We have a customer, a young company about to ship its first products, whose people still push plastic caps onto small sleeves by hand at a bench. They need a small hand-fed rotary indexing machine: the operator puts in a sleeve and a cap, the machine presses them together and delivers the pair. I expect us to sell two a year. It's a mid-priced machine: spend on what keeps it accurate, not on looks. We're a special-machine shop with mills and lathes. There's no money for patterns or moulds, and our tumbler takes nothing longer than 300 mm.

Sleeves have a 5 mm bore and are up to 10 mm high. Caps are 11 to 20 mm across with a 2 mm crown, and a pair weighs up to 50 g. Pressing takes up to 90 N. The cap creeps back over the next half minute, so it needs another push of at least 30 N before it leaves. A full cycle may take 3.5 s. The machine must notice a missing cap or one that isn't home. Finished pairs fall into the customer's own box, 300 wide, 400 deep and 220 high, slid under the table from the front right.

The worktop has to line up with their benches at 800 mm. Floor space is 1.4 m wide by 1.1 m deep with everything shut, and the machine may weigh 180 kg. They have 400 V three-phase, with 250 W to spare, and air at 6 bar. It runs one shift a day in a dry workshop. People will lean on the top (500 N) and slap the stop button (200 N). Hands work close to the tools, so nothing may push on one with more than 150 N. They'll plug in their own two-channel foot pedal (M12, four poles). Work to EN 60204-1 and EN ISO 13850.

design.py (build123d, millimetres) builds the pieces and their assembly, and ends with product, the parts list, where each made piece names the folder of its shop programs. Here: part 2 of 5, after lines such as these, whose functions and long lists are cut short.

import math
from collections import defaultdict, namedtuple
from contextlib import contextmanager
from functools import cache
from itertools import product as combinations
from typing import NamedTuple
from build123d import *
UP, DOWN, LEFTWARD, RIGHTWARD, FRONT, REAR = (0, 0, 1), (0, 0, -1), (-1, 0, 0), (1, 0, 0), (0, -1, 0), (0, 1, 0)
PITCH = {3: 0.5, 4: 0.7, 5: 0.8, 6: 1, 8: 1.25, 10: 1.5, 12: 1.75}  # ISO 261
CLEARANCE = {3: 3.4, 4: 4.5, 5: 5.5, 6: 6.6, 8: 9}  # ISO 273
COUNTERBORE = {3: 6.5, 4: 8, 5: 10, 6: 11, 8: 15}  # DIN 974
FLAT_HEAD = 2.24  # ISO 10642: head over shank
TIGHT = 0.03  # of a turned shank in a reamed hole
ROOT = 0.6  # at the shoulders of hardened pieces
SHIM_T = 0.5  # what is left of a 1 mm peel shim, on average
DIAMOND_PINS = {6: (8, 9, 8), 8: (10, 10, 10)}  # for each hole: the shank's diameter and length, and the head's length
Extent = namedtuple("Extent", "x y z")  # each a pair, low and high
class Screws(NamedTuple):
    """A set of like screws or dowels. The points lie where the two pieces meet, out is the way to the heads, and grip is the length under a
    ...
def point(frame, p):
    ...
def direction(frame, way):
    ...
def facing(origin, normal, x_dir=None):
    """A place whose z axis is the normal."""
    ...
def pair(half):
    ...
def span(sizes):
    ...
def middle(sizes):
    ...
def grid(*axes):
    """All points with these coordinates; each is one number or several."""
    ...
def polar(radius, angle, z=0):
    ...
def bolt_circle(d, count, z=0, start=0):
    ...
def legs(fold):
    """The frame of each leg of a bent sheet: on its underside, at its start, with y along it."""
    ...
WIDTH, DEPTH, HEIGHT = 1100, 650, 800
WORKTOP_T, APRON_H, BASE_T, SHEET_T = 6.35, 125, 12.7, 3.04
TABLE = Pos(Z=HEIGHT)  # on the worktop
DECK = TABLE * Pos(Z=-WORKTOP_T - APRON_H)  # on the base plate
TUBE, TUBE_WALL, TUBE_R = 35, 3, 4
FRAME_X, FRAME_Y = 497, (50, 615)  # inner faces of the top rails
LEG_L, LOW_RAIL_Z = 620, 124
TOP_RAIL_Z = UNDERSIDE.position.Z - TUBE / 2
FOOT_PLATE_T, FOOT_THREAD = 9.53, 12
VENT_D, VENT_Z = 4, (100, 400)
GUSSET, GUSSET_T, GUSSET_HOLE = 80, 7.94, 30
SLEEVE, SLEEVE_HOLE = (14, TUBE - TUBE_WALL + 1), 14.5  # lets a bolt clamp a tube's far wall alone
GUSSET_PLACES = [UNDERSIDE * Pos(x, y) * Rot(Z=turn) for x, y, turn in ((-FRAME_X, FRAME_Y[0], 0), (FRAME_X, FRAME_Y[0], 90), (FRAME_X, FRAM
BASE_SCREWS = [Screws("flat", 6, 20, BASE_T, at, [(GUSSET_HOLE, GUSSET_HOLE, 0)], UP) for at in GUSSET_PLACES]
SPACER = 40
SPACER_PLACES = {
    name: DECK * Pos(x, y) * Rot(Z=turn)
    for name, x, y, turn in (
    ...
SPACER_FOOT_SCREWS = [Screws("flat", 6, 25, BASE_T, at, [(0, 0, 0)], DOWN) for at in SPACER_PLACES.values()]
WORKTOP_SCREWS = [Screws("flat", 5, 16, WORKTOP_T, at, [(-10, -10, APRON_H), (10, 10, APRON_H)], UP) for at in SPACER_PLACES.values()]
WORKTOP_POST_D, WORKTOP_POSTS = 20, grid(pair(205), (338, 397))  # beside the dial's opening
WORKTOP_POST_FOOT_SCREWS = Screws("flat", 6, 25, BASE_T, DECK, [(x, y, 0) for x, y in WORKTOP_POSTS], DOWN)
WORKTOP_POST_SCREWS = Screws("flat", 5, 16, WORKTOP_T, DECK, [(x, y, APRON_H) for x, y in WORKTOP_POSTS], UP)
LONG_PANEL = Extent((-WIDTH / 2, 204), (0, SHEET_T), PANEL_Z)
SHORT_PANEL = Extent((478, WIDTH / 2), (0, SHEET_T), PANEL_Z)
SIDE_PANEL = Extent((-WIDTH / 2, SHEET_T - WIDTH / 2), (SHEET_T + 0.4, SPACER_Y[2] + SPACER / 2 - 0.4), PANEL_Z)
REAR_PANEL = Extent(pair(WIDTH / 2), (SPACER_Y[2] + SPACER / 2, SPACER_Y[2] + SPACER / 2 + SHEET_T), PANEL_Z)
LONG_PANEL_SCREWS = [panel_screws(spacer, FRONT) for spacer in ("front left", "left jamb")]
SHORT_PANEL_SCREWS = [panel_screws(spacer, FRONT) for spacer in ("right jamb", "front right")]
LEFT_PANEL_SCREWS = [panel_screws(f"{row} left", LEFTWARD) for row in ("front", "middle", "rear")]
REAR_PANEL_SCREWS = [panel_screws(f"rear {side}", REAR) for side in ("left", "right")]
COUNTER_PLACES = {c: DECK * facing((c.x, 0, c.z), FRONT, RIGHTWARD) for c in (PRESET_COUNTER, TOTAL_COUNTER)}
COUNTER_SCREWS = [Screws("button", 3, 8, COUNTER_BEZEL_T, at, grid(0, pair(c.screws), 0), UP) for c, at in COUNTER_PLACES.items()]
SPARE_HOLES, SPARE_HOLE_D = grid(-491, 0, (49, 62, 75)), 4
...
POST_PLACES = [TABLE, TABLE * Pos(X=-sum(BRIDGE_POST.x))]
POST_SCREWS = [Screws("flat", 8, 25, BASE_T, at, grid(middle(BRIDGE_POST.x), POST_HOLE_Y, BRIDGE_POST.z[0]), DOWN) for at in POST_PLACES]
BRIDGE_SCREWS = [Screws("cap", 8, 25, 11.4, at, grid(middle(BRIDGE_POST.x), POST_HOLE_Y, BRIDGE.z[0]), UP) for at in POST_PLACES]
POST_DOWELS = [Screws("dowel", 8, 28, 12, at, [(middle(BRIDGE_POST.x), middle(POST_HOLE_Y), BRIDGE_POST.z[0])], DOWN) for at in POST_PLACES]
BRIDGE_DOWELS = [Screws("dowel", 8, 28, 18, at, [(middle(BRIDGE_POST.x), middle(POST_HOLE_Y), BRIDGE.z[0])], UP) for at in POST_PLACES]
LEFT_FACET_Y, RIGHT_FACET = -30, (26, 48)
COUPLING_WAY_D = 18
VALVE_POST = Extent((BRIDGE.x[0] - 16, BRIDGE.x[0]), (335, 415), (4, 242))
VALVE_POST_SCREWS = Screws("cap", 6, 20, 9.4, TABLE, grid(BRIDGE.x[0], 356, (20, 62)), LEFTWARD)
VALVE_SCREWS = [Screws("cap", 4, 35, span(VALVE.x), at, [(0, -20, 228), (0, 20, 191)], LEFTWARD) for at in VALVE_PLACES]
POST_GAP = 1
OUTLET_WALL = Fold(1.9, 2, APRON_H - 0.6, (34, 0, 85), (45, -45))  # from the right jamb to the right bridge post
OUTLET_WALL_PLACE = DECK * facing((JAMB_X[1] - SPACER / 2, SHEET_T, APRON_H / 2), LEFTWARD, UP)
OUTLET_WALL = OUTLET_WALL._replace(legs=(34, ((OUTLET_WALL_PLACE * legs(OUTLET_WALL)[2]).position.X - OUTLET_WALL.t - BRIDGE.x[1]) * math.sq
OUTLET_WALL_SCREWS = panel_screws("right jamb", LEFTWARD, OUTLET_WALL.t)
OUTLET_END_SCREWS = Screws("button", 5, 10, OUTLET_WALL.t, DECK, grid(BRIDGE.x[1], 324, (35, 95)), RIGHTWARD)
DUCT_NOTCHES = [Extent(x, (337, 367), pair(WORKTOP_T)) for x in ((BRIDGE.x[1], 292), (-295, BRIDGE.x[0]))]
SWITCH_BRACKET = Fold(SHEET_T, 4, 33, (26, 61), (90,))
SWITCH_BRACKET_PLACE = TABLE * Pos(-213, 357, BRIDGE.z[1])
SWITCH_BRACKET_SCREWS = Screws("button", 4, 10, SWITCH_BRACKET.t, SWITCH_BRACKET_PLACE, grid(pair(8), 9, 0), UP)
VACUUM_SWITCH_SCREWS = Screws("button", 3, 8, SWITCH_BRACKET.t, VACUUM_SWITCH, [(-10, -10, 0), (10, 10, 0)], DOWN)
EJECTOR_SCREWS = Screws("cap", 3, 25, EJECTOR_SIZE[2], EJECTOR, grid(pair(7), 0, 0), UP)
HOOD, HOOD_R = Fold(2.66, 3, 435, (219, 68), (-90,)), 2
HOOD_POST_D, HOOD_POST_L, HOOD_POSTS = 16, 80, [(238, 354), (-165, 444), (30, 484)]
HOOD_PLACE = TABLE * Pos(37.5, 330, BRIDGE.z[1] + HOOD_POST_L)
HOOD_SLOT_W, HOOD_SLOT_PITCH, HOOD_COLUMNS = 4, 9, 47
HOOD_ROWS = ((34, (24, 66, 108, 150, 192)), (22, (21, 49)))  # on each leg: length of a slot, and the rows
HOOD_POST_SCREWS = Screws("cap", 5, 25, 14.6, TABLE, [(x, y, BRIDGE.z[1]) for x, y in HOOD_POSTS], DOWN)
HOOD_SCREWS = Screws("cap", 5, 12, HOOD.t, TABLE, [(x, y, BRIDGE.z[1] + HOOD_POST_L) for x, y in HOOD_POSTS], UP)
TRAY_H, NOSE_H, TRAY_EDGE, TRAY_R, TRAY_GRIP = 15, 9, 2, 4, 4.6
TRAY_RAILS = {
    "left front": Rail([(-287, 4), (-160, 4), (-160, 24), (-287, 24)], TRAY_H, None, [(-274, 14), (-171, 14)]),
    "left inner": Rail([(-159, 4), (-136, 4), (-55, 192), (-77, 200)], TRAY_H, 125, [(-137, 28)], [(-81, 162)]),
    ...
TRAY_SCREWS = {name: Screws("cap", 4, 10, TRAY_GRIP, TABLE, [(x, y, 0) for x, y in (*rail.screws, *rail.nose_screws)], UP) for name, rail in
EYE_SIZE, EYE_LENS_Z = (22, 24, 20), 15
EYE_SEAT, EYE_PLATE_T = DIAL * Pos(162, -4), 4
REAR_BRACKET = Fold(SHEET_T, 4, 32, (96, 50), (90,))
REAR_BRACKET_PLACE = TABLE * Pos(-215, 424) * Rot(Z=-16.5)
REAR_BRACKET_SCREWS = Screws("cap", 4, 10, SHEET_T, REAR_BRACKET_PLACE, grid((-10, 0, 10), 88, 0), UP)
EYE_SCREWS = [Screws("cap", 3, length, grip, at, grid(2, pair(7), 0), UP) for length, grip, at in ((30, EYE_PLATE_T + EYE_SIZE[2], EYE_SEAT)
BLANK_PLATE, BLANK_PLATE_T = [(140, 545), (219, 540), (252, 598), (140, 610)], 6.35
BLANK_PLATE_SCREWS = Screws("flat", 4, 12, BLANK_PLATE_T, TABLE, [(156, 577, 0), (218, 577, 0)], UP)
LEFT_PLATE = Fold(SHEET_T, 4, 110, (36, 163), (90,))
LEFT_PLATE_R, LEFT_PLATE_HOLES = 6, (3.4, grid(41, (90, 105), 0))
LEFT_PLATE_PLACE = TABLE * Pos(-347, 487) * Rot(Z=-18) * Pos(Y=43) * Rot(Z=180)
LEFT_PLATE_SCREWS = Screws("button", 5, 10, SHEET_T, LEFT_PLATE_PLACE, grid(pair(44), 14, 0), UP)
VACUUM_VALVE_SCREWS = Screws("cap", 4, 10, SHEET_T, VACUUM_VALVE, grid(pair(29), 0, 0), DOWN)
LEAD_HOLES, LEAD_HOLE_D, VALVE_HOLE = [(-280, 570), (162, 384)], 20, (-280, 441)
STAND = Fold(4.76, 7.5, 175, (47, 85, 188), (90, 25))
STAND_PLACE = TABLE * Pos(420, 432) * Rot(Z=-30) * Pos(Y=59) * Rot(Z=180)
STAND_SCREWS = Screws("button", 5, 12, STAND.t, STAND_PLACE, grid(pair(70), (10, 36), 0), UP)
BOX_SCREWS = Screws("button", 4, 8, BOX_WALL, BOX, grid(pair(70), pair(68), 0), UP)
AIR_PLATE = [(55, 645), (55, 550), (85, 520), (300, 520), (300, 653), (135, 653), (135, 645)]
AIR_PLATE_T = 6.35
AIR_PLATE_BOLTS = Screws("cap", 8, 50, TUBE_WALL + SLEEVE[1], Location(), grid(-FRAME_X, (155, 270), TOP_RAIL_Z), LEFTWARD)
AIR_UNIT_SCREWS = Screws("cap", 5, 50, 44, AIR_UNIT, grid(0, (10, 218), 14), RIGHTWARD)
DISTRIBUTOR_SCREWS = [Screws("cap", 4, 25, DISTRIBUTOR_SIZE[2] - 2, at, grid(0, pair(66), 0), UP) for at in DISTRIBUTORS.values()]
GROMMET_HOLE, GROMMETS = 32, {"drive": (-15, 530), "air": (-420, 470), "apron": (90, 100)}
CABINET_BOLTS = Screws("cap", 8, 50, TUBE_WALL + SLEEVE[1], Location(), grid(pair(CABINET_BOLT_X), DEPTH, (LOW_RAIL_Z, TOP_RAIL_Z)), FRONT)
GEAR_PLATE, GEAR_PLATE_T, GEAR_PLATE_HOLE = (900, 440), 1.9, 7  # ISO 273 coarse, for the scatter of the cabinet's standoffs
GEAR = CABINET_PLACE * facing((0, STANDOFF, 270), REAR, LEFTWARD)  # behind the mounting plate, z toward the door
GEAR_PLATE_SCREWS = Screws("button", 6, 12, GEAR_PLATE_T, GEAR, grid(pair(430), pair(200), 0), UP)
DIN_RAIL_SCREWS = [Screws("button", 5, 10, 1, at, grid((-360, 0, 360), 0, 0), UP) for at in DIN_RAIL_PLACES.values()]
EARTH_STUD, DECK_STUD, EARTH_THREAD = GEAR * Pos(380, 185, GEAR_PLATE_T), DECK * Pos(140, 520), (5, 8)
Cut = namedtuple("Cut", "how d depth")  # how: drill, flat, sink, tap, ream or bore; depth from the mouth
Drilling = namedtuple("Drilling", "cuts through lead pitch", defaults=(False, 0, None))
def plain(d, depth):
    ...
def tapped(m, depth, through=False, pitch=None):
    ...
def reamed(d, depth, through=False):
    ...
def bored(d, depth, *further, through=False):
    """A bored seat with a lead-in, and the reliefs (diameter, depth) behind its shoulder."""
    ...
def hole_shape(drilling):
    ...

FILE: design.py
class HoleTable:
    """Puts the holes into a piece that stands in the given frame, and lists them as its drawing does."""

    def __init__(self, builder, frame=Location()):
        self.builder, self.frame, self.blank, self.rows = builder, frame, builder.part, []

    def add(self, drilling, mouths, normal):
        shape = hole_shape(drilling)
        with Locations(*(facing(mouth, normal) for mouth in mouths)):
            add(shape, mode=Mode.SUBTRACT)
        self.rows += [(drilling, Vector(mouth), Vector(normal)) for mouth in mouths]

    def clear(self, screws, t, only=slice(None)):
        """The holes that these screws pass, in a wall t thick."""
        points, out = screws.seen_from(self.frame)
        shank = Cut("drill", CLEARANCE[screws.m], t)
        if screws.head == "dowel":
            drilling = reamed(screws.m, t, True)
        elif screws.head == "flat":
            head = round(FLAT_HEAD * screws.m + 0.1, 1)
            drilling = Drilling((Cut("sink", head, (head - shank.d) / 2), shank), True)
        elif screws.grip < t - 0.01:
            drilling = Drilling((Cut("flat", COUNTERBORE[screws.m], round(t - screws.grip, 2)), shank), True)
        else:
            drilling = Drilling((shank,), True)
        self.add(drilling, [p + out * t for p in points[only]], out)

    def tap(self, screws, t=None, only=slice(None)):
        """The holes that hold these screws or dowels: blind, or through a wall t thick."""
        points, out = screws.seen_from(self.frame)
        inside = screws.length - screws.grip
        if screws.diamond:
            d, shank, _ = DIAMOND_PINS[screws.m]
            self.add(Drilling((Cut("ream", d, shank), Cut("drill", d - 0.2, shank + 1)), lead=0.3), [points.pop()], out)
        if not points:
            return
        if screws.head == "dowel":
            drilling = reamed(screws.m, t or inside + 1, bool(t))
        else:
            drilling = tapped(screws.m, t or math.ceil(inside + 1.5 * PITCH[screws.m]), bool(t))
        self.add(drilling, points[only], out)

    def sleeve(self, bolts, only=slice(None)):
        """Through a tube: wide in the near wall for the sleeve, and to the bolt's size in the far one."""
        points, out = bolts.seen_from(self.frame)
        self.add(Drilling((Cut("drill", SLEEVE_HOLE, TUBE_WALL), Cut("drill", CLEARANCE[bolts.m], TUBE)), True), [p + out * TUBE for p in points[only]], out)

    def behind(self, bolts, t, d=None):
        """The holes of the piece that lies between the joint and the nuts."""
        points, out = bolts.seen_from(self.frame)
        self.add(plain(d or CLEARANCE[bolts.m], t), points, out)

    def set_screws(self, screws, wall, into_bore=True):
        """Tapped holes through a wall, and a little way on into the bore that they meet."""
        points, out = screws.seen_from(self.frame)
        self.add(tapped(screws.m, wall + 2.2) if into_bore else tapped(screws.m, wall, True), [p + out * wall for p in points], out)

    def finished(self, **notes):
        part = self.builder.part
        vars(part).update(blank=self.blank, holes=self.rows, **notes)
        return part


def block(x, y, z, mode=Mode.ADD):
    with Locations((middle(x), middle(y), middle(z))):
        Box(abs(span(x)), abs(span(y)), abs(span(z)), mode=mode)


def rod(d, start, way, length, mode=Mode.ADD):
    with Locations(facing(start, way)):
        Cylinder(d / 2, length, align=(Align.CENTER, Align.CENTER, Align.MIN), mode=mode)


def disc(d, z, mode=Mode.ADD):
    rod(d, (0, 0, z[0]), UP, span(z), mode)


def prism(outline, z, radius=0, plane=Plane.XY, mode=Mode.ADD):
    with BuildSketch(plane.offset(z[0])) as sketch:
        Polygon(*outline, align=None)
        if radius:
            fillet(sketch.vertices(), radius)
    extrude(sketch.sketch, span(z), dir=plane.z_dir, mode=mode)


def rectangle(x, y):
    return [(x[0], y[0]), (x[1], y[0]), (x[1], y[1]), (x[0], y[1])]


def pad(extent, radius, mode=Mode.ADD):
    prism(rectangle(extent.x, extent.y), extent.z, radius, mode=mode)


def turned(outline, mode=Mode.ADD):
    """Revolves an outline of (radius, z) about z."""
    with BuildSketch(Plane.XZ) as sketch:
        Polygon(*outline, align=None)
    revolve(sketch.sketch, Axis.Z, mode=mode)


def steps(start, *sections, lead=0.5, root=0):
    """One side of a turned outline from (diameter, z at its end), with a chamfer wherever a section stands free, and a root where it meets a shoulder."""
    outline, ds = [], [0] + [d for d, _ in sections] + [0]
    for k, (d, end) in enumerate(sections):
        edge = [min(lead, (d - other) / 4) if d > other else -root for other in (ds[k], ds[k + 2])]
        outline += [(d / 2 - edge[0], start), (d / 2, start + abs(edge[0])), (d / 2, end - abs(edge[1])), (d / 2 - edge[1], end)]
        start = end
    return list(dict.fromkeys(outline))


def shaft(start, *sections, **edges):
    return [(0, start), *steps(start, *sections, **edges), (0, sections[-1][1])]


def hexagon(across, z, mode=Mode.ADD):
    prism([p[:2] for p in bolt_circle(across / math.cos(math.radians(30)), 6)], z, mode=mode)


def key_shape(key, place, mode=Mode.ADD):
    """A round-ended key along x, standing on the place."""
    with BuildSketch(Plane(place)) as sketch:
        SlotOverall(key[2], key[0])
    extrude(sketch.sketch, key[1], mode=mode)


def key_seat(key, shaft_d, z):
    """The floor of a keyway on the +x side of a shaft along z (DIN 6885)."""
    return facing((shaft_d / 2 - {5: 3, 8: 4, 10: 5}[key[0]], 0, z), RIGHTWARD, UP)


def keyway_top(key, shaft_d):
    return key_seat(key, shaft_d, 0).position.X + key[1] + 0.3


def folded(fold):
    frames = legs(fold)
    with BuildSketch(Plane.YZ) as sketch:
        with BuildLine():
            flat = lambda frame, y, z: tuple(point(frame, (0, y, z)))[1:]
            for frame, length, angle, following in zip(frames, fold.legs, fold.angles + (0,), frames[1:] + [None]):
                for z in (0, fold.t):
                    Line(flat(frame, 0, z), flat(frame, length, z))
                    if angle:
                        TangentArc(flat(frame, length, z), flat(following, 0, z), tangent=tuple(direction(frame, REAR))[1:])
            Line(flat(frames[0], 0, 0), flat(frames[0], 0, fold.t))
            Line(flat(frames[-1], fold.legs[-1], 0), flat(frames[-1], fold.legs[-1], fold.t))
        make_face()
    extrude(sketch.sketch, fold.width / 2, both=True)


def square_tube(length):
    """Along z from 0."""
    pad(Extent(pair(TUBE / 2), pair(TUBE / 2), (0, length)), TUBE_R)
    pad(Extent(pair(TUBE / 2 - TUBE_WALL), pair(TUBE / 2 - TUBE_WALL), (0, length)), TUBE_R - TUBE_WALL, Mode.SUBTRACT)


def crossing(frame, local_y, y):
    """Where the line y = local_y of a turned frame meets the machine's line y."""
    start, way = point(frame, (0, local_y, 0)), direction(frame, RIGHTWARD)
    return (start.X + way.X * (y - start.Y) / way.Y, y)


# ------------------------------------------------------------------ made pieces, by material and finish

BARE, STEEL, BLACK_STEEL, FRAME_PAINT, WHITE, BLACK, GREY = "aluminium", "steel", "blackened steel", "#3a4d63 paint", "#f4f4f2 plastic", "#141414 plastic", "#c4c4bc plastic"
AL, SHEET_AL, MILD, C45, TOOL_STEEL, POM = "aluminium 6061-T6", "aluminium 5052-H32", "mild steel S235", "steel C45", "tool steel O1", "acetal (POM)"
MADE = {
    (MILD, FRAME_PAINT): ["Leg", "Front rail", "Rear rail", "Side rail", "Left rail", "Foot plate", "Gusset"],
    (AL, BARE): [
        "Base plate", "Worktop", "Spacer", "Worktop post", "Rear plate", "Sensor plate", "Air plate", "Carrier", "Hanger", "Carrier post", "Indexer housing", "Indexer lid", "Torque plate", "Flag guard", "Dial", "Bridge post", "Bridge",
        "Valve post", "Hood post", "Back plate", "Eye mount", "Ram", "Tool frame", "Tool holder", "Left mount", "Sled", "Nose block", "Right column", "Top plate", "Carriage", "Side block"],
    (SHEET_AL, BARE): ["Long panel", "Short panel", "Side panel", "Rear panel", "Outlet wall", "Chute bracket", "Rear bracket", "Left plate", "Box stand", "Switch bracket", "Clutch bracket"],
    (POM, WHITE): ["Left front rail", "Left inner rail", "Left outer rail", "Right front rail", "Right inner rail", "Right outer rail", "Drop guide", "Chute", "Chute cheek"],
    (C45, STEEL): ["Output shaft", "Camshaft"],
    (C45, BLACK_STEEL): ["Bearing cover", "Dwell flag", "Dial hub", "Anvil post", "Press column", "Thrust block", "Stop bracket", "Gauge holder"],
    ("stainless steel 303", "stainless steel"): ["Hub cap", "Finger", "Slide plate", "Beam", "Push rod", "Pickup"],
    (TOOL_STEEL, STEEL): ["Anvil", "Punch", "Tool tip"],
    (MILD, BLACK_STEEL): ["Guide cover", "Bolt sleeve"],
    (MILD, STEEL): ["Shield"],
    ("spring steel", STEEL): ["Tip spring"],
    (MILD, "black paint"): ["Hood"],
    ("galvanised steel DX51D", "zinc steel"): ["Mounting plate"],
    ("brass C360", "brass"): ["Nest bush"],
}

# ------------------------------------------------------------------ made pieces: frame and table

REAR_RAIL_PLACES = [facing((-FRAME_X, FRAME_Y[1] + TUBE / 2, z), RIGHTWARD, REAR) for z in (TOP_RAIL_Z, LOW_RAIL_Z)]
SIDE_RAIL_PLACES = [facing((x, FRAME_Y[0], z), REAR, holes) for x, z, holes in (
    (-FRAME_X - TUBE / 2, TOP_RAIL_Z, RIGHTWARD), (FRAME_X + TUBE / 2, TOP_RAIL_Z, LEFTWARD), (-FRAME_X - TUBE / 2, LOW_RAIL_Z, DOWN), (FRAME_X + TUBE / 2, LOW_RAIL_Z, DOWN))]


@cache
def make_leg():
    with BuildPart() as leg:
        square_tube(LEG_L)
    return leg.part


@cache
def make_front_rail():
    with BuildPart() as rail:
        square_tube(2 * FRAME_X)
        holes = HoleTable(rail)
        holes.add(plain(VENT_D, TUBE_WALL), grid(TUBE / 2, 0, VENT_Z), RIGHTWARD)
    return holes.finished()


@cache
def make_rear_rail():
    with BuildPart() as rail:
        square_tube(2 * FRAME_X)
        holes = HoleTable(rail, REAR_RAIL_PLACES[0])
        holes.sleeve(CABINET_BOLTS, only=slice(1, None, 2))
    return holes.finished()


@cache
def make_side_rail():
    with BuildPart() as rail:
        square_tube(span(FRAME_Y))
        holes = HoleTable(rail)
        holes.add(plain(VENT_D, TUBE_WALL), grid(TUBE / 2, 0, VENT_Z), RIGHTWARD)
    return holes.finished()


@cache
def make_left_rail():
    """The top one, which carries the air unit."""
    with BuildPart() as rail:
        square_tube(span(FRAME_Y))
        holes = HoleTable(rail, SIDE_RAIL_PLACES[0])
        holes.sleeve(AIR_PLATE_BOLTS)
    return holes.finished()


@cache
def make_bolt_sleeve():
    outline = shaft(0, SLEEVE, lead=0.3)
    with BuildPart() as sleeve:
        turned(outline)
        holes = HoleTable(sleeve)
        holes.add(plain(CLEARANCE[8], SLEEVE[1]), [(0, 0, SLEEVE[1])], UP)
    return holes.finished(outline=outline)


@cache
def make_foot_plate():
    with BuildPart() as plate:
        pad(Extent(pair(TUBE / 2), pair(TUBE / 2), (-FOOT_PLATE_T, 0)), TUBE_R)
        holes = HoleTable(plate)
        holes.add(tapped(FOOT_THREAD, FOOT_PLATE_T, True), [(0, 0, 0)], UP)
    return holes.finished()


@cache
def make_gusset():
    nib = 12
    with BuildPart() as gusset:
        prism([(nib, 0), (GUSSET, 0), (GUSSET, nib), (nib, GUSSET), (0, GUSSET), (0, nib)], (-GUSSET_T, 0))
        holes = HoleTable(gusset, GUSSET_PLACES[0])
        holes.tap(BASE_SCREWS[0], GUSSET_T)
    return holes.finished()


@cache
def make_base_plate():
    z = (-BASE_T, 0)
    with BuildPart() as plate:
        pad(Extent(pair(WIDTH / 2), (0, DEPTH), z), 2)
        prism(OUTLET_CUTOUT, z, 5, mode=Mode.SUBTRACT)
        rod(SHAFT_WAY_D, (0, DIAL_Y, 0), DOWN, BASE_T, Mode.SUBTRACT)
        for x, y in GROMMETS.values():
            rod(GROMMET_HOLE, (x, y, 0), DOWN, BASE_T, Mode.SUBTRACT)
        holes = HoleTable(plate, DECK)
        for screws in (*BASE_SCREWS, *SPACER_FOOT_SCREWS, WORKTOP_POST_FOOT_SCREWS, *POST_SCREWS, *POST_DOWELS, ANVIL_SCREW, HANGER_SCREWS, HANGER_DOWELS):
            holes.clear(screws, BASE_T)
        for screws in (SOCKET_SCREWS, CHUTE_FOOT_SCREWS, CLUTCH_BRACKET_SCREWS, *DISTRIBUTOR_SCREWS):
            holes.tap(screws, BASE_T)
        holes.add(tapped(EARTH_THREAD[0], BASE_T, True), [(DECK.inverse() * DECK_STUD).position], UP)
    return holes.finished()


@cache
def make_spacer():
    with BuildPart() as spacer:
        block(pair(SPACER / 2), pair(SPACER / 2), (0, APRON_H))
        holes = HoleTable(spacer, SPACER_PLACES["right jamb"])
        for screws in (SPACER_FOOT_SCREWS[-1], WORKTOP_SCREWS[-1], SHORT_PANEL_SCREWS[0]._replace(grip=OUTLET_WALL.t), OUTLET_WALL_SCREWS):
            holes.tap(screws)
    return holes.finished()


def window(x, z, y, radius=1.5):
    """An opening through a front or rear panel."""
    prism(rectangle(x, z), (-y[1], -y[0]), radius, Plane.XZ, Mode.SUBTRACT)


@cache
def make_long_panel():
    with BuildPart() as panel:
        block(*LONG_PANEL)
        for counter in COUNTER_PLACES:
            half_w, half_h = (size / 2 + 0.5 for size in counter.case)
            window((counter.x - half_w, counter.x + half_w), (counter.z - half_h, counter.z + half_h), LONG_PANEL.y)
        window([SOCKET.position.X + x for x in pair(SOCKET_NOTCH[0] / 2)], (-5, SOCKET_NOTCH[1]), LONG_PANEL.y)
        holes = HoleTable(panel, DECK)
        holes.add(plain(SPARE_HOLE_D, SHEET_T), SPARE_HOLES, FRONT)
        for screws in LONG_PANEL_SCREWS:
            holes.clear(screws, SHEET_T)
        for screws in COUNTER_SCREWS:
            holes.tap(screws, SHEET_T)
    return holes.finished()


def panel(extent, screw_sets):
    with BuildPart() as sheet:
        block(*extent)
        holes = HoleTable(sheet, DECK)
        for screws in screw_sets:
            holes.clear(screws, SHEET_T)
    return holes.finished()


@cache
def make_short_panel():
    return panel(SHORT_PANEL, SHORT_PANEL_SCREWS)


@cache
def make_side_panel():
    return panel(SIDE_PANEL, LEFT_PANEL_SCREWS)


@cache
def make_rear_panel():
    return panel(REAR_PANEL, REAR_PANEL_SCREWS)


def bracket(fold, place, passing, holding=()):
    """A bent sheet with the screws that pass it, and those that it holds."""
    with BuildPart() as sheet:
        folded(fold)
        holes = HoleTable(sheet, place)
        for screws in passing:
            holes.clear(screws, fold.t)
        for screws in holding:
            holes.tap(screws, fold.t)
    return holes.finished(fold=fold)


@cache
def make_outlet_wall():
    return bracket(OUTLET_WALL, OUTLET_WALL_PLACE, [OUTLET_WALL_SCREWS, OUTLET_END_SCREWS])


@cache
def make_worktop():
    z = (-WORKTOP_T, 0)
    with BuildPart() as top:
        pad(Extent(pair(WIDTH / 2), (0, DEPTH), z), 2)
        rod(DIAL_D + 2 * DIAL_GAP, (0, DIAL_Y, 0), DOWN, WORKTOP_T, Mode.SUBTRACT)
        prism(rectangle(DROP_SLOT.x, DROP_SLOT.y), DROP_SLOT.z, DROP_SLOT_R, Plane(TABLE.inverse() * DROP), Mode.SUBTRACT)
        for x, y in LEAD_HOLES:
            rod(LEAD_HOLE_D, (x, y, 0), DOWN, WORKTOP_T, Mode.SUBTRACT)
        rod(GROMMET_HOLE, (*VALVE_HOLE, 0), DOWN, WORKTOP_T, Mode.SUBTRACT)
        for side in (1, -1):
            block([side * (BRIDGE_POST.x[0] - POST_GAP), side * (BRIDGE_POST.x[1] + POST_GAP)], (BRIDGE_POST.y[0] - POST_GAP, BRIDGE_POST.y[1] + POST_GAP), z, Mode.SUBTRACT)
        for notch in DUCT_NOTCHES:
            block(*notch, Mode.SUBTRACT)
        holes = HoleTable(top, TABLE)
        for screws in (*WORKTOP_SCREWS, WORKTOP_POST_SCREWS):
            holes.clear(screws, WORKTOP_T)
        for screws in (*TRAY_SCREWS.values(), EYE_SCREWS[0], REAR_BRACKET_SCREWS, BLANK_PLATE_SCREWS, LEFT_PLATE_SCREWS, STAND_SCREWS):
            holes.tap(screws, WORKTOP_T)
    return holes.finished()


def tray_rail(name):
    """A white rail with bevelled edges. Toward the dial it steps down to a nose."""
    rail, far = TRAY_RAILS[name], pair(WIDTH / 2)
    with BuildPart() as bar:
        prism(rail.outline, (0, rail.high), TRAY_R)
        chamfer(bar.edges().group_by(Axis.Z)[-1], TRAY_EDGE)
        if rail.nose and name.endswith("inner"):
            block(far, (rail.nose, DEPTH), (NOSE_H, rail.high), Mode.SUBTRACT)
        elif rail.nose:
            block((rail.nose, 0), (0, DEPTH), (NOSE_H, rail.high), Mode.SUBTRACT)
        holes = HoleTable(bar, TABLE)
        holes.clear(TRAY_SCREWS[name], rail.high, only=slice(len(rail.screws)))
        if rail.nose:
            holes.clear(TRAY_SCREWS[name], NOSE_H, only=slice(len(rail.screws), None))
    return holes.finished()


@cache
def make_left_front_rail():
    return tray_rail("left front")


@cache
def make_left_inner_rail():
    return tray_rail("left inner")


@cache
def make_left_outer_rail():
    return tray_rail("left outer")


@cache
def make_right_front_rail():
    return tray_rail("right front")


@cache
def make_right_inner_rail():
    return tray_rail("right inner")


@cache
def make_right_outer_rail():
    return tray_rail("right outer")


@cache
def make_drop_guide():
    return tray_rail("guide")


@cache
def make_chute():
    with BuildPart() as chute:
        block(*CHUTE)
        holes = HoleTable(chute, CHUTE_PLACE)
        for screws in (CHUTE_SCREWS, *CHEEK_SCREWS):
            holes.tap(screws)
    return holes.finished()


@cache
def make_chute_cheek():
    """It closes the chute's side up to the worktop."""
    head, lip = (tuple(point(DROP.inverse() * CHUTE_PLACE, (0, y, CHUTE.z[0])))[1:] for y in reversed(CHUTE.y))
    with BuildPart() as cheek:
        prism([(head[0], CHEEK_TOP), head, lip, *CHEEK_NOSE, (CHEEK_NOSE[-1][0], CHEEK_TOP)], (0, CHEEK_T), CHEEK_R, Plane.YZ)
        holes = HoleTable(cheek, CHEEK_PLACES[1])
        holes.clear(CHEEK_SCREWS[1], CHEEK_T)
        holes.add(plain(CLEARANCE[4], CHEEK_T), [CHEEK_HOLE], RIGHTWARD)
    return holes.finished()


@cache
def make_chute_bracket():
    return bracket(CHUTE_BRACKET, CHUTE_BRACKET_PLACE, [CHUTE_SCREWS, CHUTE_FOOT_SCREWS])


@cache
def make_rear_bracket():
    return bracket(REAR_BRACKET, REAR_BRACKET_PLACE, [REAR_BRACKET_SCREWS], [EYE_SCREWS[1]])


@cache
def make_left_plate():
    upright, (d, spots) = legs(LEFT_PLATE)[1], LEFT_PLATE_HOLES
    with BuildPart() as plate:
        folded(LEFT_PLATE)
        fillet(plate.edges().filter_by(Axis.Y).group_by(Axis.Z)[-1], LEFT_PLATE_R)
        holes = HoleTable(plate, LEFT_PLATE_PLACE)
        holes.clear(LEFT_PLATE_SCREWS, LEFT_PLATE.t)
        holes.clear(VACUUM_VALVE_SCREWS, LEFT_PLATE.t)
        holes.add(plain(d, LEFT_PLATE.t), [point(upright, spot) for spot in spots], direction(upright, DOWN))
    return holes.finished(fold=LEFT_PLATE)


@cache
def make_clutch_bracket():
    with BuildPart() as sheet:
        folded(CLUTCH_BRACKET)
        holes = HoleTable(sheet, CLUTCH_BRACKET_PLACE)
        holes.clear(CLUTCH_BRACKET_SCREWS, CLUTCH_BRACKET.t)
        seat = CLUTCH_BRACKET_PLACE.inverse() * CLUTCH_SWITCH_SEAT
        holes.add(plain(CLUTCH_SWITCH_SIZE[0] + 0.5, CLUTCH_BRACKET.t), [seat.position], direction(seat, UP))
    return holes.finished(fold=CLUTCH_BRACKET)


@cache
def make_box_stand():
    return bracket(STAND, STAND_PLACE, [STAND_SCREWS], [BOX_SCREWS])


@cache
def make_rear_plate():
    with BuildPart() as plate:
        prism(BLANK_PLATE, (0, BLANK_PLATE_T), 3)
        holes = HoleTable(plate, TABLE)
        holes.clear(BLANK_PLATE_SCREWS, BLANK_PLATE_T)
    return holes.finished()


@cache
def make_sensor_plate():
    """It lifts the nest sensor, which then looks over caps that are home."""
    long, wide, _ = EYE_SIZE
    with BuildPart() as plate:
        pad(Extent(pair(long / 2), pair(wide / 2), (0, EYE_PLATE_T)), 2)
        holes = HoleTable(plate, EYE_SEAT)
        holes.clear(EYE_SCREWS[0], EYE_PLATE_T)
    return holes.finished()


@cache
def make_air_plate():
    with BuildPart() as plate:
        prism(AIR_PLATE, (0, AIR_PLATE_T), 3, Plane.YZ)
        holes = HoleTable(plate, Pos(X=-FRAME_X))
        holes.behind(AIR_PLATE_BOLTS, AIR_PLATE_T)
        holes.tap(AIR_UNIT_SCREWS, AIR_PLATE_T)
    return holes.finished()


@cache
def make_mounting_plate():
    with BuildPart() as plate:
        pad(Extent(pair(GEAR_PLATE[0] / 2), pair(GEAR_PLATE[1] / 2), (0, GEAR_PLATE_T)), 5)
        holes = HoleTable(plate, GEAR)
        holes.add(plain(GEAR_PLATE_HOLE, GEAR_PLATE_T), [(x, y, GEAR_PLATE_T) for x, y, _ in GEAR_PLATE_SCREWS.points], UP)
        for screws in DIN_RAIL_SCREWS:
            holes.behind(screws, GEAR_PLATE_T)
        holes.add(plain(CLEARANCE[EARTH_THREAD[0]], GEAR_PLATE_T), [(GEAR.inverse() * EARTH_STUD).position], UP)
    return holes.finished()


# ------------------------------------------------------------------ made pieces: carrier, indexer and dial

DIAL_OVER_CARRIER = DIAL.position.Z - INDEXER.position.Z
HUB_KEY_SEAT = key_seat(CLUTCH_KEY, CLUTCH_BORE, DIAL_OVER_CARRIER + middle((CLUTCH_Z[0], SHAFT_TOP_Z)))
CAM_KEY_SEATS = [(CAM_KEY, key_seat(CAM_KEY, CAM_BORE, 0)), (DRIVE_KEY, key_seat(DRIVE_KEY, CAMSHAFT_END_D, DRIVE_KEY_Z))]
TAB_SEATS = [(TAB_SLOT, facing((TAB_R - 0.2, 0, side * middle((CAM_HALF, CAM_BEARING_Z))), RIGHTWARD, UP)) for side in (1, -1)]
FLAG_SET_SCREW = Screws("set", 5, 8, 8, CAM, [(0, -CAMSHAFT_END_D / 2, middle(FLAG_Z))], FRONT)
CARRIER_POST_PLACES = [INDEXER * Pos(x, y) for x, y in CARRIER_POSTS]
WORKTOP_POST_PLACES = [DECK * Pos(x, y) for x, y in WORKTOP_POSTS]
COVER_SLOTS = [(45 + 90 * k - COVER_SWING, 2 * COVER_SWING) for k in range(4)]  # start and sweep
SEAL_TRACK_Z = COVER_Z[2] + 2


@cache
def make_carrier():
    with BuildPart() as carrier:
        prism(CARRIER_HALF + [(-x, y) for x, y in reversed(CARRIER_HALF)], (-CARRIER_T, 0))
        holes = HoleTable(carrier, INDEXER)
        for screws in (CARRIER_SCREWS, CARRIER_DOWELS, HOUSING_SCREWS, HOUSING_DOWELS, TORQUE_SCREWS, FLAG_GUARD_SCREWS):
            holes.clear(screws, CARRIER_T)
    return holes.finished()


@cache
def make_hanger():
    with BuildPart() as hanger:
        block(*HANGER)
        holes = HoleTable(hanger, INDEXER)
        for screws in (CARRIER_SCREWS, HANGER_SCREWS, CARRIER_DOWELS, HANGER_DOWELS):
            holes.tap(screws, only=slice(len(HANGER_SPOTS)))
    return holes.finished()


def post(d, length, frame, screw_sets, only):
    outline = shaft(0, (d, length))
    with BuildPart() as bar:
        turned(outline)
        holes = HoleTable(bar, frame)
        for screws in screw_sets:
            holes.tap(screws, only=only)
    return holes.finished(outline=outline)


@cache
def make_carrier_post():
    return post(CARRIER_POST_D, HANG, CARRIER_POST_PLACES[-1], (CARRIER_SCREWS, HANGER_SCREWS), slice(-1, None))


@cache
def make_worktop_post():
    return post(WORKTOP_POST_D, APRON_H, WORKTOP_POST_PLACES[0], (WORKTOP_POST_FOOT_SCREWS, WORKTOP_POST_SCREWS), slice(1))

@cache
def make_indexer_housing():
    (radius, floor), (cage_d, cage) = TURRET_ROOM, CAGE_ROOM[LOWER_BEARING]
    with BuildPart() as housing:
        pad(HOUSING, HOUSING_R)
        disc(2 * radius, (floor, HOUSING.z[1]), Mode.SUBTRACT)
        pad(CAM_ROOM, CAM_ROOM_R, Mode.SUBTRACT)
        holes = HoleTable(housing, INDEXER)
        holes.add(bored(LOWER_BEARING.outer - SEAT_UNDER, LOWER_BEARING.width, (cage_d, LOWER_BEARING.width + cage)), [(0, 0, floor)], UP)
        holes.add(tapped(LOWER_CUP_PLUGS.m, floor - LOWER_BEARING.width, True), [(x, y, 0) for x, y, _ in LOWER_CUP_PLUGS.points], DOWN)
        for side, screws in zip((1, -1), COVER_SCREWS):
            holes.add(bored(COVER_SPIGOT, HOUSING.x[1] - CAM_ROOM.x[1] + 2, through=True), [(side * HOUSING.x[1], CENTRES, CAM_Z - COVER_OFFSET)], (side, 0, 0))
            holes.tap(screws)
        for screws in (HOUSING_SCREWS, HOUSING_DOWELS, LID_SCREWS, LID_DOWELS):
            holes.tap(screws)
        holes.add(tapped(PLUG_THREAD[0], HOUSING.y[1] - CAM_ROOM.y[1], True, PLUG_THREAD[1]), OIL_PLUGS, REAR)
    return holes.finished()


@cache
def make_indexer_lid():
    """It lies above the oil, on its shim and liquid flange sealant; its bearing is packed with grease."""
    top, (cage_d, cage) = LID_Z + LID_BOSS[1], CAGE_ROOM[UPPER_BEARING]
    with BuildPart() as lid:
        pad(HOUSING._replace(z=(LID_Z, LID_Z + LID_T)), HOUSING_R)
        disc(LID_BOSS[0], (LID_Z, top))
        holes = HoleTable(lid, INDEXER * Pos(Z=-SHIM_T))  # its screws and dowels meet the housing under the shim
        holes.add(bored(UPPER_BEARING.outer - SEAT_UNDER, UPPER_BEARING.width, (cage_d, UPPER_BEARING.width + cage), (OUTPUT_SEAL.bore + 4, LID_BOSS[1]), through=True), [(0, 0, LID_Z)], DOWN)
        holes.add(bored(OUTPUT_SEAL.outer, OUTPUT_SEAL.width), [(0, 0, top)], UP)
        holes.add(tapped(UPPER_CUP_PLUGS.m, LID_BOSS[1] - UPPER_BEARING.width, True), [(x, y, top) for x, y, _ in UPPER_CUP_PLUGS.points], UP)
        holes.clear(LID_SCREWS, LID_T)
        holes.add(reamed(LID_DOWELS.m, LID_T, True), [(x, y, LID_Z) for x, y, _ in LID_DOWELS.points], DOWN)
    return holes.finished()


@cache
def make_output_shaft():
    floor, flange = TURRET_ROOM[1], CAM_Z + TURRET.width / 2
    outline = shaft(
        floor - LOWER_BEARING.width, (LOWER_BEARING.bore + SEAT_OVER, floor), (LOWER_BEARING.bore + 7, flange - TURRET.width), (TURRET.bore, flange), (TURRET_FLANGE[0], flange + TURRET_FLANGE[1]),
        (UPPER_BEARING.bore + 8, LID_Z), (UPPER_BEARING.bore + SEAT_OVER, LID_Z + LID_BOSS[1] + 4), (UPPER_BEARING.bore - 1, DIAL_OVER_CARRIER + CLUTCH_Z[0]), (CLUTCH_BORE - 0.01, DIAL_OVER_CARRIER + SHAFT_TOP_Z), lead=1)
    with BuildPart() as output:
        turned(outline)
        key_shape(CLUTCH_KEY, HUB_KEY_SEAT, Mode.SUBTRACT)
        holes = HoleTable(output, INDEXER)
        holes.clear(TURRET_SCREWS, TURRET_FLANGE[1])
        holes.clear(TURRET_DOWEL, TURRET_FLANGE[1])
        holes.tap(HUB_SCREW)
    return holes.finished(outline=outline)


@cache
def make_camshaft():
    relief, thread, end = CAM_THREAD_Z
    seat, seal = CAM_BEARING_Z + CAM_BEARING.width, SEAL_TRACK_Z
    half = [(CAM_RELIEF_D, thread), (LOCK_NUT.bore, end), (CAM_SHOULDER_D, CAM_BEARING_Z), (CAM_BEARING.bore + SEAT_OVER, seat), (CAM_SEAL.bore, seal)]
    starts = [relief] + [z for _, z in half]
    outline = shaft(CAMSHAFT_Z[0], (CAMSHAFT_END_D - 0.02, -seal), *[(d, -z) for (d, _), z in zip(half, starts)][::-1], (CAM_BORE - 0.02, relief), *half, (CAMSHAFT_END_D - 0.02, CAMSHAFT_Z[1]), lead=0.6)
    with BuildPart() as camshaft:
        turned(outline)
        for key, seat_place in CAM_KEY_SEATS + TAB_SEATS:
            key_shape(key, seat_place, Mode.SUBTRACT)
        holes = HoleTable(camshaft)
    return holes.finished(outline=outline)


@cache
def make_bearing_cover():
    (start, flange, face), spigot, (cage_d, cage) = COVER_Z, COVER_SPIGOT - 0.02, CAGE_ROOM[CAM_BEARING]
    seat, seal = CAM_BEARING_Z + CAM_BEARING.width, face - CAM_SEAL.width
    outline = shaft(start, (spigot, COVER_GROOVE_Z[0]), (COVER_RING[0], COVER_GROOVE_Z[1]), (spigot, flange), (COVER_FLANGE[0], face), lead=0.2)
    outline[1:3] = [(spigot / 2 - 0.8, start), (spigot / 2, start + 0.8)]
    with BuildPart() as cover:
        turned(outline)
        holes = HoleTable(cover, COVER_PLACES[0])
        holes.add(bored(CAM_BEARING.outer - SEAT_UNDER, seat - start, (cage_d, seat + cage - start), (CAM_SEAL.bore + 6, seal - start), through=True), [(-COVER_OFFSET, 0, start)], DOWN)
        holes.add(bored(CAM_SEAL.outer, CAM_SEAL.width), [(-COVER_OFFSET, 0, face)], UP)
        holes.add(tapped(CAM_CUP_PLUGS[0].m, face - seat, True), [(x, y, face) for x, y, _ in CAM_CUP_PLUGS[0].points], UP)
        holes.add(Drilling((Cut("drill", *SPANNER_HOLE),)), bolt_circle(COVER_CIRCLE, 2, face), UP)
        with BuildSketch(Plane.XY.offset(flange)) as slots:
            for angles in COVER_SLOTS:
                with BuildLine(mode=Mode.PRIVATE) as way:
                    CenterArc((0, 0), COVER_CIRCLE / 2, *angles)
                SlotArc(way.wire(), CLEARANCE[COVER_SCREWS[0].m])
        extrude(slots.sketch, COVER_FLANGE[1], dir=UP, mode=Mode.SUBTRACT)
    return holes.finished(outline=outline, slots=slots.sketch)


@cache
def make_torque_plate():
    with BuildPart() as plate:
        block(*TORQUE_PLATE)
        holes = HoleTable(plate, INDEXER)
        holes.clear(GEARBOX_SCREWS, span(TORQUE_PLATE.x))
        holes.tap(TORQUE_SCREWS)
    return holes.finished()


@cache
def make_dwell_flag():
    """Its lobe faces the switch in the middle of the dwell."""
    corner, side = (polar(radius, 90 - FLAG_LOBE / 2 - back)[:2] for radius, back in ((FLAG_R, 0), (FLAG_HUB, math.degrees(math.acos(FLAG_HUB / FLAG_R)))))
    mirrored = lambda p: (-p[0], p[1])
    with BuildPart() as flag:
        with BuildSketch(Plane.XY.offset(FLAG_Z[0])):
            with BuildLine():
                Line(side, corner)
                ThreePointArc(corner, (0, FLAG_R), mirrored(corner))
                Line(mirrored(corner), mirrored(side))
                ThreePointArc(mirrored(side), (0, -FLAG_HUB), side)
            make_face()
        extrude(amount=span(FLAG_Z))
        holes = HoleTable(flag, CAM)
        holes.add(reamed(CAMSHAFT_END_D, span(FLAG_Z), True), [(0, 0, FLAG_Z[1])], UP)
        holes.set_screws(FLAG_SET_SCREW, FLAG_HUB - CAMSHAFT_END_D / 2)
    return holes.finished()


@cache
def make_flag_guard():
    """Shuts the turning flag in, and carries its switch."""
    d, deep = FLAG_ROOM
    with BuildPart() as guard:
        block(*FLAG_GUARD)
        rod(d, (FLAG_GUARD.x[0], CENTRES, CAM_Z), RIGHTWARD, deep, Mode.SUBTRACT)
        holes = HoleTable(guard, INDEXER)
        holes.tap(FLAG_GUARD_SCREWS)
        holes.add(tapped(FLAG_SWITCH_SIZE[0], FLAG_GUARD.y[1] - CENTRES - d / 2 + 1, True, 1), [(middle(FLAG_Z), FLAG_GUARD.y[1], CAM_Z)], REAR)
    return holes.finished()


@cache
def make_dial_hub():
    """Between the clutch's flange and the dial, with a pilot and a diamond pin to each."""
    (foot, seat, top), recess, bore, pilot = HUB_Z, CLUTCH_Z[1] + 0.5, HUB_CAP_D / 2, CLUTCH_PILOT / 2
    outline = steps(foot, (HUB_FLANGE, seat), (HUB_SPIGOT - 0.02, top)) + [(bore + 0.3, top), (bore, top - 0.3), (bore, recess), (pilot, recess), (pilot, foot + 0.5), (pilot + 0.5, foot)]
    with BuildPart() as hub:
        turned(outline)
        holes = HoleTable(hub, DIAL)
        for screws in (DIAL_SCREWS, DIAL_DOWEL):
            holes.tap(screws, seat - foot)
        for screws in (CLUTCH_SCREWS, CLUTCH_DOWEL):
            holes.clear(screws, seat - foot)
    return holes.finished(outline=outline)


@cache
def make_hub_cap():
    """It holds the clutch down on the shaft's shoulder, and turns freely in the hub."""
    outline = shaft(CLUTCH_Z[1], (HUB_CAP_D - 0.3, HUB_Z[2]), lead=0.3)
    with BuildPart() as cap:
        turned(outline)
        holes = HoleTable(cap, DIAL)
        holes.clear(HUB_SCREW._replace(points=[(0, 0, CLUTCH_Z[1])]), HUB_Z[2] - CLUTCH_Z[1])
    return holes.finished(outline=outline)


@cache
def make_dial():
    with BuildPart() as dial:
        disc(DIAL_D, (-DIAL_T, 0))
        holes = HoleTable(dial, DIAL)
        holes.add(bored(HUB_SPIGOT, DIAL_T, through=True), [(0, 0, 0)], UP)
        holes.add(reamed(BUSH_D, DIAL_T, True), bolt_circle(2 * NEST_R, NESTS), UP)
        holes.clear(DIAL_SCREWS, DIAL_T)
        holes.clear(DIAL_DOWEL, DIAL_T)
        for screws in FINGER_SCREWS + FINGER_DOWELS:
            holes.tap(screws, DIAL_T)
    return holes.finished()


@cache
def make_nest_bush():
    outline = shaft(0.5 - DIAL_T, (BUSH_D + TIGHT, 0), BUSH_FLANGE, lead=0.4)
    with BuildPart() as bush:
        turned(outline)
        holes = HoleTable(bush)
        seat = BUSH_FLANGE[1] - NEST_TOP + NEST_PIN[1]
        cuts = (Cut("ream", NEST_BORE, seat - 0.5), Cut("flat", NEST_PIN[0] - 0.1, seat), Cut("drill", NEST_VENT, BUSH_FLANGE[1] + DIAL_T - 0.5))
        holes.add(Drilling(cuts, True, 0.3), [(0, 0, BUSH_FLANGE[1])], UP)
    return holes.finished(outline=outline)


@cache
def make_finger():
    """A fence 11 inside every second nest, clocked by the dowel at its tip. Its bevel leads a cap past it."""
    with BuildPart() as finger:
        block(*FINGER)
        block((FINGER.x[0] + FINGER_FOOT, FINGER.x[1]), FINGER.y, (0, FINGER_LIFT), Mode.SUBTRACT)
        holes = HoleTable(finger, FINGER_PLACES[0])
        chamfer(finger.edges().filter_by(Axis.Y).group_by(Axis.Z)[-1].sort_by(Axis.X)[-1], FINGER_BEVEL)
        holes.clear(FINGER_SCREWS[0], FINGER.z[1])
        holes.add(reamed(FINGER_DOWELS[0].m, FINGER.z[1] - FINGER_LIFT, True), [(FINGER_DOWELS[0].points[0][0], 0, FINGER.z[1])], UP)
    return holes.finished()


@cache
def make_anvil_post():
    outline = shaft(0, (ANVIL_POST_D, ANVIL_POST_L))
    with BuildPart() as bar:
        turned(outline)
        holes = HoleTable(bar, ANVIL_POST)
        holes.tap(ANVIL_SCREW._replace(grip=BASE_T + ANVIL_SHIM_T, points=[(0, 0, 0)]))
        holes.add(reamed(ANVIL_SPIGOT[0], ANVIL_SPIGOT[1] + 2)._replace(lead=ROOT + 0.2), [(0, 0, ANVIL_POST_L)], UP)
    return holes.finished(outline=outline)


def turned_piece(outline):
    with BuildPart() as piece:
        turned(outline)
        holes = HoleTable(piece)
    return holes.finished(outline=outline)


@cache
def make_anvil():
    return turned_piece(shaft(-ANVIL_SPIGOT[1], (ANVIL_SPIGOT[0] + TIGHT, 0), ANVIL, root=ROOT))


# ------------------------------------------------------------------ made pieces: bridge and stations

HOOD_POST_PLACES = [TABLE * Pos(x, y, BRIDGE.z[1]) for x, y in HOOD_POSTS]


@cache
def make_bridge_post():
    """Both are alike: the left one carries the valve post, and the right one the outlet wall."""
    with BuildPart() as upright:
        block(*BRIDGE_POST)
        holes = HoleTable(upright, POST_PLACES[1])
        for screws in (POST_SCREWS, POST_DOWELS, BRIDGE_SCREWS, BRIDGE_DOWELS):
            holes.tap(screws[1])
        holes.tap(VALVE_POST_SCREWS, span(BRIDGE_POST.x))
        holes.tap(OUTLET_END_SCREWS._replace(frame=POST_PLACES[1] * TABLE.inverse() * DECK), span(BRIDGE_POST.x))
    return holes.finished()


@cache
def make_bridge():
    """Its nose reaches over the dial, with a face for each station."""
    front, nose, t = BRIDGE.y[0], point(PRESS, (0, BACK_PLATE.y[1], 0)).Y + 0.2, span(BRIDGE.z)
    notch = point(RIGHT, (*RIGHT_FACET, 0))
    outline = [
        (BRIDGE.x[0], front), crossing(LEFT, LEFT_FACET_Y, front), crossing(LEFT, LEFT_FACET_Y, nose), crossing(RIGHT, RIGHT_FACET[1], nose), (notch.X, notch.Y),
        (notch.X + notch.Y - front, front), (BRIDGE.x[1], front), (BRIDGE.x[1], BRIDGE.y[1]), (BRIDGE.x[0], BRIDGE.y[1])]
    with BuildPart() as bridge:
        prism(outline, BRIDGE.z)
        fillet([edge for edge in bridge.edges().filter_by(Axis.Z) if abs(edge.center().X) < BRIDGE.x[1] - 1], 7)
        holes = HoleTable(bridge, TABLE)
        way = point(LEFT, (0, LEFT_ROD_Y, 0))
        holes.add(plain(COUPLING_WAY_D, t), [(way.X, way.Y, BRIDGE.z[1])], UP)
        for screws in (*BRIDGE_SCREWS, *BRIDGE_DOWELS, COLUMN_SCREWS, COLUMN_DOWELS, NOSE_BLOCK_SCREWS, HOOD_POST_SCREWS):
            holes.clear(screws, t)
        for screws in (LEFT_FOOT_SCREWS, LEFT_FOOT_DOWELS, TRANSFER_RAIL_SCREWS, SWITCH_BRACKET_SCREWS, EJECTOR_SCREWS):
            holes.tap(screws)
    return holes.finished()


@cache
def make_valve_post():
    with BuildPart() as upright:
        block(*VALVE_POST)
        holes = HoleTable(upright, TABLE)
        holes.clear(VALVE_POST_SCREWS, span(VALVE_POST.x))
        for screws in VALVE_SCREWS:
            holes.tap(screws, span(VALVE_POST.x))
    return holes.finished()


@cache
def make_switch_bracket():
    return bracket(SWITCH_BRACKET, SWITCH_BRACKET_PLACE, [SWITCH_BRACKET_SCREWS, VACUUM_SWITCH_SCREWS])


@cache
def make_hood_post():
    return post(HOOD_POST_D, HOOD_POST_L, HOOD_POST_PLACES[0], (HOOD_POST_SCREWS, HOOD_SCREWS), slice(1))


@cache
def make_hood():
    screws, _ = HOOD_SCREWS.seen_from(HOOD_PLACE)
    columns = [(k - (HOOD_COLUMNS - 1) / 2) * HOOD_SLOT_PITCH for k in range(HOOD_COLUMNS)]
    with BuildPart() as hood:
        folded(HOOD)
        fillet(hood.edges().filter_by(Axis.Z).group_by(Axis.Y)[0] + hood.edges().filter_by(Axis.Y).group_by(Axis.Z)[0], HOOD_R)
        for leg, (length, rows) in zip(legs(HOOD), HOOD_ROWS):
            slots = [leg * Pos(x, y) for x, y in grid(columns, rows)]
            with Locations(*(at for at in slots if all(abs(at.position.X - s.X) > 9 or abs(at.position.Y - s.Y) > length / 2 + 6 for s in screws))):
                Box(HOOD_SLOT_W, length, 3 * HOOD.t, mode=Mode.SUBTRACT)
        holes = HoleTable(hood, HOOD_PLACE)
        holes.clear(HOOD_SCREWS, HOOD.t)
    return holes.finished(fold=HOOD)


@cache
def make_press_column():
    with BuildPart() as column:
        block(*PRESS_COLUMN)
        holes = HoleTable(column, PRESS)
        for screws in (COLUMN_SCREWS, COLUMN_DOWELS, BACK_PLATE_SCREWS):
            holes.tap(screws)
    return holes.finished()


@cache
def make_back_plate():
    t = span(BACK_PLATE.y)
    with BuildPart() as plate:
        block(*BACK_PLATE)
        holes = HoleTable(plate, PRESS)
        holes.clear(BACK_PLATE_SCREWS, t)
        holes.tap(PRESS_RAIL_SCREWS)
        holes.tap(GAUGE_SCREW, t)
        holes.tap(EYE_MOUNT_SCREWS, t)
        holes.add(tapped(EYE_MOUNT_SCREWS.m, t, True), grid(sorted({x for x, _, _ in EYE_MOUNT_SCREWS.points}), BACK_PLATE.y[0], SPARE_MOUNT_Z), FRONT)
    return holes.finished()


@cache
def make_eye_mount():
    x, head_y, z = (PRESS.inverse() * PIVOT).position
    seat = Cut("flat", PIVOT_SHOULDER[0], round(head_y + PIVOT_SHOULDER[1] - EYE_BOSS.y[0], 2))
    thread = tapped(PIVOT_THREAD[0], EYE_MOUNT.y[1] - EYE_BOSS.y[0], True)
    with BuildPart() as mount:
        block(*EYE_MOUNT)
        block(*EYE_BOSS)
        holes = HoleTable(mount, PRESS)
        holes.clear(EYE_MOUNT_SCREWS, span(EYE_MOUNT.y))
        holes.add(thread._replace(cuts=(seat, *thread.cuts)), [(x, EYE_BOSS.y[0], z)], FRONT)
        holes.add(plain(EYE_MOUNT_HOLES[0], span(EYE_MOUNT.y)), EYE_MOUNT_HOLES[1], FRONT)
    return holes.finished()


@cache
def make_ram():
    t = span(RAM.y)
    with BuildPart() as ram:
        block(*RAM)
        holes = HoleTable(ram, PRESS)
        holes.clear(PRESS_BLOCK_SCREWS, t)
        holes.clear(STOP_SCREWS, t)
        holes.tap(TOOL_FRAME_SCREWS, t)
        holes.tap(TOOL_HOLDER_SCREW, t)
        holes.tap(RAM_TOP_SCREW)
        holes.add(tapped(ROD_D, 14), [(0, middle(RAM.y), RAM.z[1])], UP)
    return holes.finished()


@cache
def make_tool_frame():
    with BuildPart() as frame:
        block(*TOOL_FRAME)
        window(WINDOW.x, WINDOW.z, WINDOW.y, WINDOW_R)
        holes = HoleTable(frame, PRESS)
        holes.clear(TOOL_FRAME_SCREWS, span(TOOL_FRAME.y))
        holes.add(plain(PUNCH_BODY[0] + 1, WINDOW.z[0] - TOOL_FRAME.z[0]), [(0, 0, TOOL_FRAME.z[0])], DOWN)
        holes.set_screws(THRUST_SET_SCREW, TOOL_FRAME.x[1] - THRUST_BLOCK.x[1], into_bore=False)
    return holes.finished()


def insert(extent, round_end):
    """A block for the tool frame's window, with the corners of one end rounded."""
    with BuildPart() as piece:
        block(*extent)
        fillet(piece.edges().filter_by(Axis.Y).group_by(Axis.Z)[round_end], WINDOW_R + 0.5)
    return piece.part


@cache
def make_tool_holder():
    blank = insert(TOOL_HOLDER, 0)
    with BuildPart() as holder:
        add(blank)
        holes = HoleTable(holder, PRESS)
        holes.clear(TOOL_HOLDER_SCREW, span(TOOL_HOLDER.y))
        holes.add(reamed(TOOL_SHANK, PUNCH_SHANK_L + 2)._replace(lead=ROOT + 0.2), [(0, 0, TOOL_HOLDER.z[0])], DOWN)
        holes.set_screws(PUNCH_SET_SCREWS, -TOOL_HOLDER.y[0] - TOOL_SHANK / 2)
        block(*HOLDER_SLIT, Mode.SUBTRACT)
    return holes.finished()


@cache
def make_thrust_block():
    return insert(THRUST_BLOCK, -1)


@cache
def make_punch():
    collar = TOOL_HOLDER.z[0]
    return turned_piece(shaft(PUNCH_TIP_Z, (PUNCH_NOSE_D, collar - PUNCH_BODY[1]), (PUNCH_BODY[0], collar), (TOOL_SHANK - TOOL_FIT, collar + PUNCH_SHANK_L), lead=0.4, root=ROOT))


@cache
def make_stop_bracket():
    with BuildPart() as stop:
        block(*STOP_POST)
        block(*STOP_ARM)
        fillet(stop.edges().filter_by(Axis.Y).sort_by_distance((STOP_POST.x[0], middle(STOP_ARM.y), STOP_ARM.z[0]))[0], 3.5)
        holes = HoleTable(stop, PRESS)
        holes.tap(STOP_SCREWS, span(STOP_POST.y))
        holes.add(tapped(4, span(STOP_ARM.z), True), [(middle(GAUGE_HOLDER.x), middle(STOP_ARM.y), STOP_ARM.z[1])], UP)
    return holes.finished()


@cache
def make_gauge_holder():
    with BuildPart() as holder:
        block(*GAUGE_HOLDER)
        block(*GAUGE_TAB)
        chamfer(holder.edges().filter_by(Axis.Y).group_by(Axis.Z)[0], GAUGE_TAPER)
        holes = HoleTable(holder, PRESS)
        holes.clear(GAUGE_SCREW, span(GAUGE_TAB.y))
        holes.add(reamed(GAUGE_BODY[0], span(GAUGE_HOLDER.z), True), [(middle(GAUGE_HOLDER.x), middle(STOP_ARM.y), GAUGE_HOLDER.z[0])], DOWN)
        holes.set_screws(GAUGE_SET_SCREW, middle(STOP_ARM.y) - GAUGE_BODY[0] / 2 - GAUGE_HOLDER.y[0])
    return holes.finished()


@cache
def make_left_mount():
    t = span(LEFT_FOOT.z)
    with BuildPart() as mount:
        block(*LEFT_FOOT)
        block(*LEFT_UPRIGHT)
        holes = HoleTable(mount, LEFT)
        holes.clear(LEFT_FOOT_SCREWS, t)
        holes.tap(LEFT_FOOT_DOWELS._replace(out=DOWN, diamond=False), t)
        holes.clear(LEFT_BLOCK_SCREWS, span(LEFT_UPRIGHT.y))
        holes.add(Drilling((Cut("flat", NOSE_NUT_ROOM, t - NOSE_WALL), Cut("drill", NOSE_HOLE_D, t)), True), [(0, LEFT_ROD_Y, LEFT_FOOT.z[0])], DOWN)
    return holes.finished()


@cache
def make_slide_plate():
    with BuildPart() as plate:
        block(*SLIDE_PLATE)
        block(*SLIDE_FOOT)
        holes = HoleTable(plate, LEFT)
        holes.tap(LEFT_RAIL_SCREWS)
        holes.tap(BEAM_SCREWS)
    return holes.finished()


@cache
def make_beam():
    """The step at its end bears on the slide plate's foot, and keeps it square."""
    with BuildPart() as beam:
        block(*BEAM)
        block(BEAM.x, (BEAM.y[0], SLIDE_FOOT.y[1]), (SLIDE_FOOT.z[0], BEAM.z[1]), Mode.SUBTRACT)
        holes = HoleTable(beam, LEFT)
        holes.clear(BEAM_SCREWS, SLIDE_FOOT.z[0] - BEAM.z[0])
        holes.add(tapped(ROD_D, span(BEAM.z), True), [(0, LEFT_ROD_Y, BEAM.z[1])], UP)
        holes.add(reamed(TIP_STEM_D, span(BEAM.z), True), grid(0, TIP_Y, BEAM.z[1]), UP)
        holes.add(Drilling((Cut("flat", SPRING_ROOM, SPRING_Z[1] - BEAM.z[0]),)), grid(0, TIP_Y, BEAM.z[0]), DOWN)
    return holes.finished()


@cache
def make_tool_tip():
    """The pilot for its spring is also its upper stop."""
    stem, groove = TIP_STEM_D - TIP_PLAY, BEAM.z[1] + TIP_CLIP.width
    return turned_piece(shaft(
        TOOL_TIP_Z, (TIP_D, SPRING_Z[0]), (TIP_PILOT_D, SPRING_Z[1] - TIP_TRAVEL), (stem, groove - TIP_GROOVE_W), (TIP_CLIP.bore, groove), (stem, groove + 2), lead=0.2))


@cache
def make_tip_spring():
    with BuildPart() as spring:
        disc(TIP_D, (0, span(SPRING_Z)))
        disc(TIP_D - 2 * SPRING_WIRE, (0, span(SPRING_Z)), Mode.SUBTRACT)
    return spring.part


@cache
def make_sled():
    with BuildPart() as sled:
        block(*SLED)
        block(*SLED_LUG)
        fillet(sled.edges().filter_by(Axis.Z).sort_by_distance((SLED.x[1], SLED_LUG.y[1], middle(SLED.z)))[0], 5.5)
        holes = HoleTable(sled, RIGHT)
        holes.clear(TRANSFER_BLOCK_SCREWS, span(SLED.z))
        holes.tap(SLED_SCREWS)
        holes.add(tapped(ROD_D, span(SLED_LUG.y), True), [(middle(NOSE_BLOCK.x), SLED_LUG.y[0], middle(SLED.z))], FRONT)
    return holes.finished()


@cache
def make_nose_block():
    with BuildPart() as holder:
        block(*NOSE_BLOCK)
        holes = HoleTable(holder, RIGHT)
        holes.tap(NOSE_BLOCK_SCREWS)
        holes.add(plain(NOSE_HOLE_D, NOSE_WALL), [(middle(NOSE_BLOCK.x), NOSE_BLOCK.y[1], middle(SLED.z))], REAR)
    return holes.finished()

@cache
def make_right_column():
    with BuildPart() as column:
        block(*RIGHT_COLUMN)
        holes = HoleTable(column, RIGHT)
        holes.clear(SLED_SCREWS, span(RIGHT_COLUMN.y))
        for screws in (RIGHT_RAIL_SCREWS, TOP_PLATE_SCREWS, SIDE_BLOCK_SCREWS, *GUIDE_COVER_SCREWS):
            holes.tap(screws)
    return holes.finished()


@cache
def make_guide_cover():
    with BuildPart() as cover:
        prism(rectangle(GUIDE_COVER.y, GUIDE_COVER.z), GUIDE_COVER.x, 1, Plane.YZ)
        holes = HoleTable(cover, GUIDE_COVER_PLACES[0])
        holes.clear(GUIDE_COVER_SCREWS[0], span(GUIDE_COVER.x))
    return holes.finished()


@cache
def make_side_block():
    with BuildPart() as piece:
        block(*SIDE_BLOCK)
        holes = HoleTable(piece, RIGHT)
        holes.clear(SIDE_BLOCK_SCREWS, span(SIDE_BLOCK.x))
    return holes.finished()


@cache
def make_top_plate():
    with BuildPart() as plate:
        block(*TOP_PLATE)
        holes = HoleTable(plate, RIGHT)
        holes.clear(TOP_PLATE_SCREWS, span(TOP_PLATE.z))
        holes.add(plain(NOSE_HOLE_D, NOSE_WALL), [(0, 0, TOP_PLATE.z[1])], UP)
    return holes.finished()
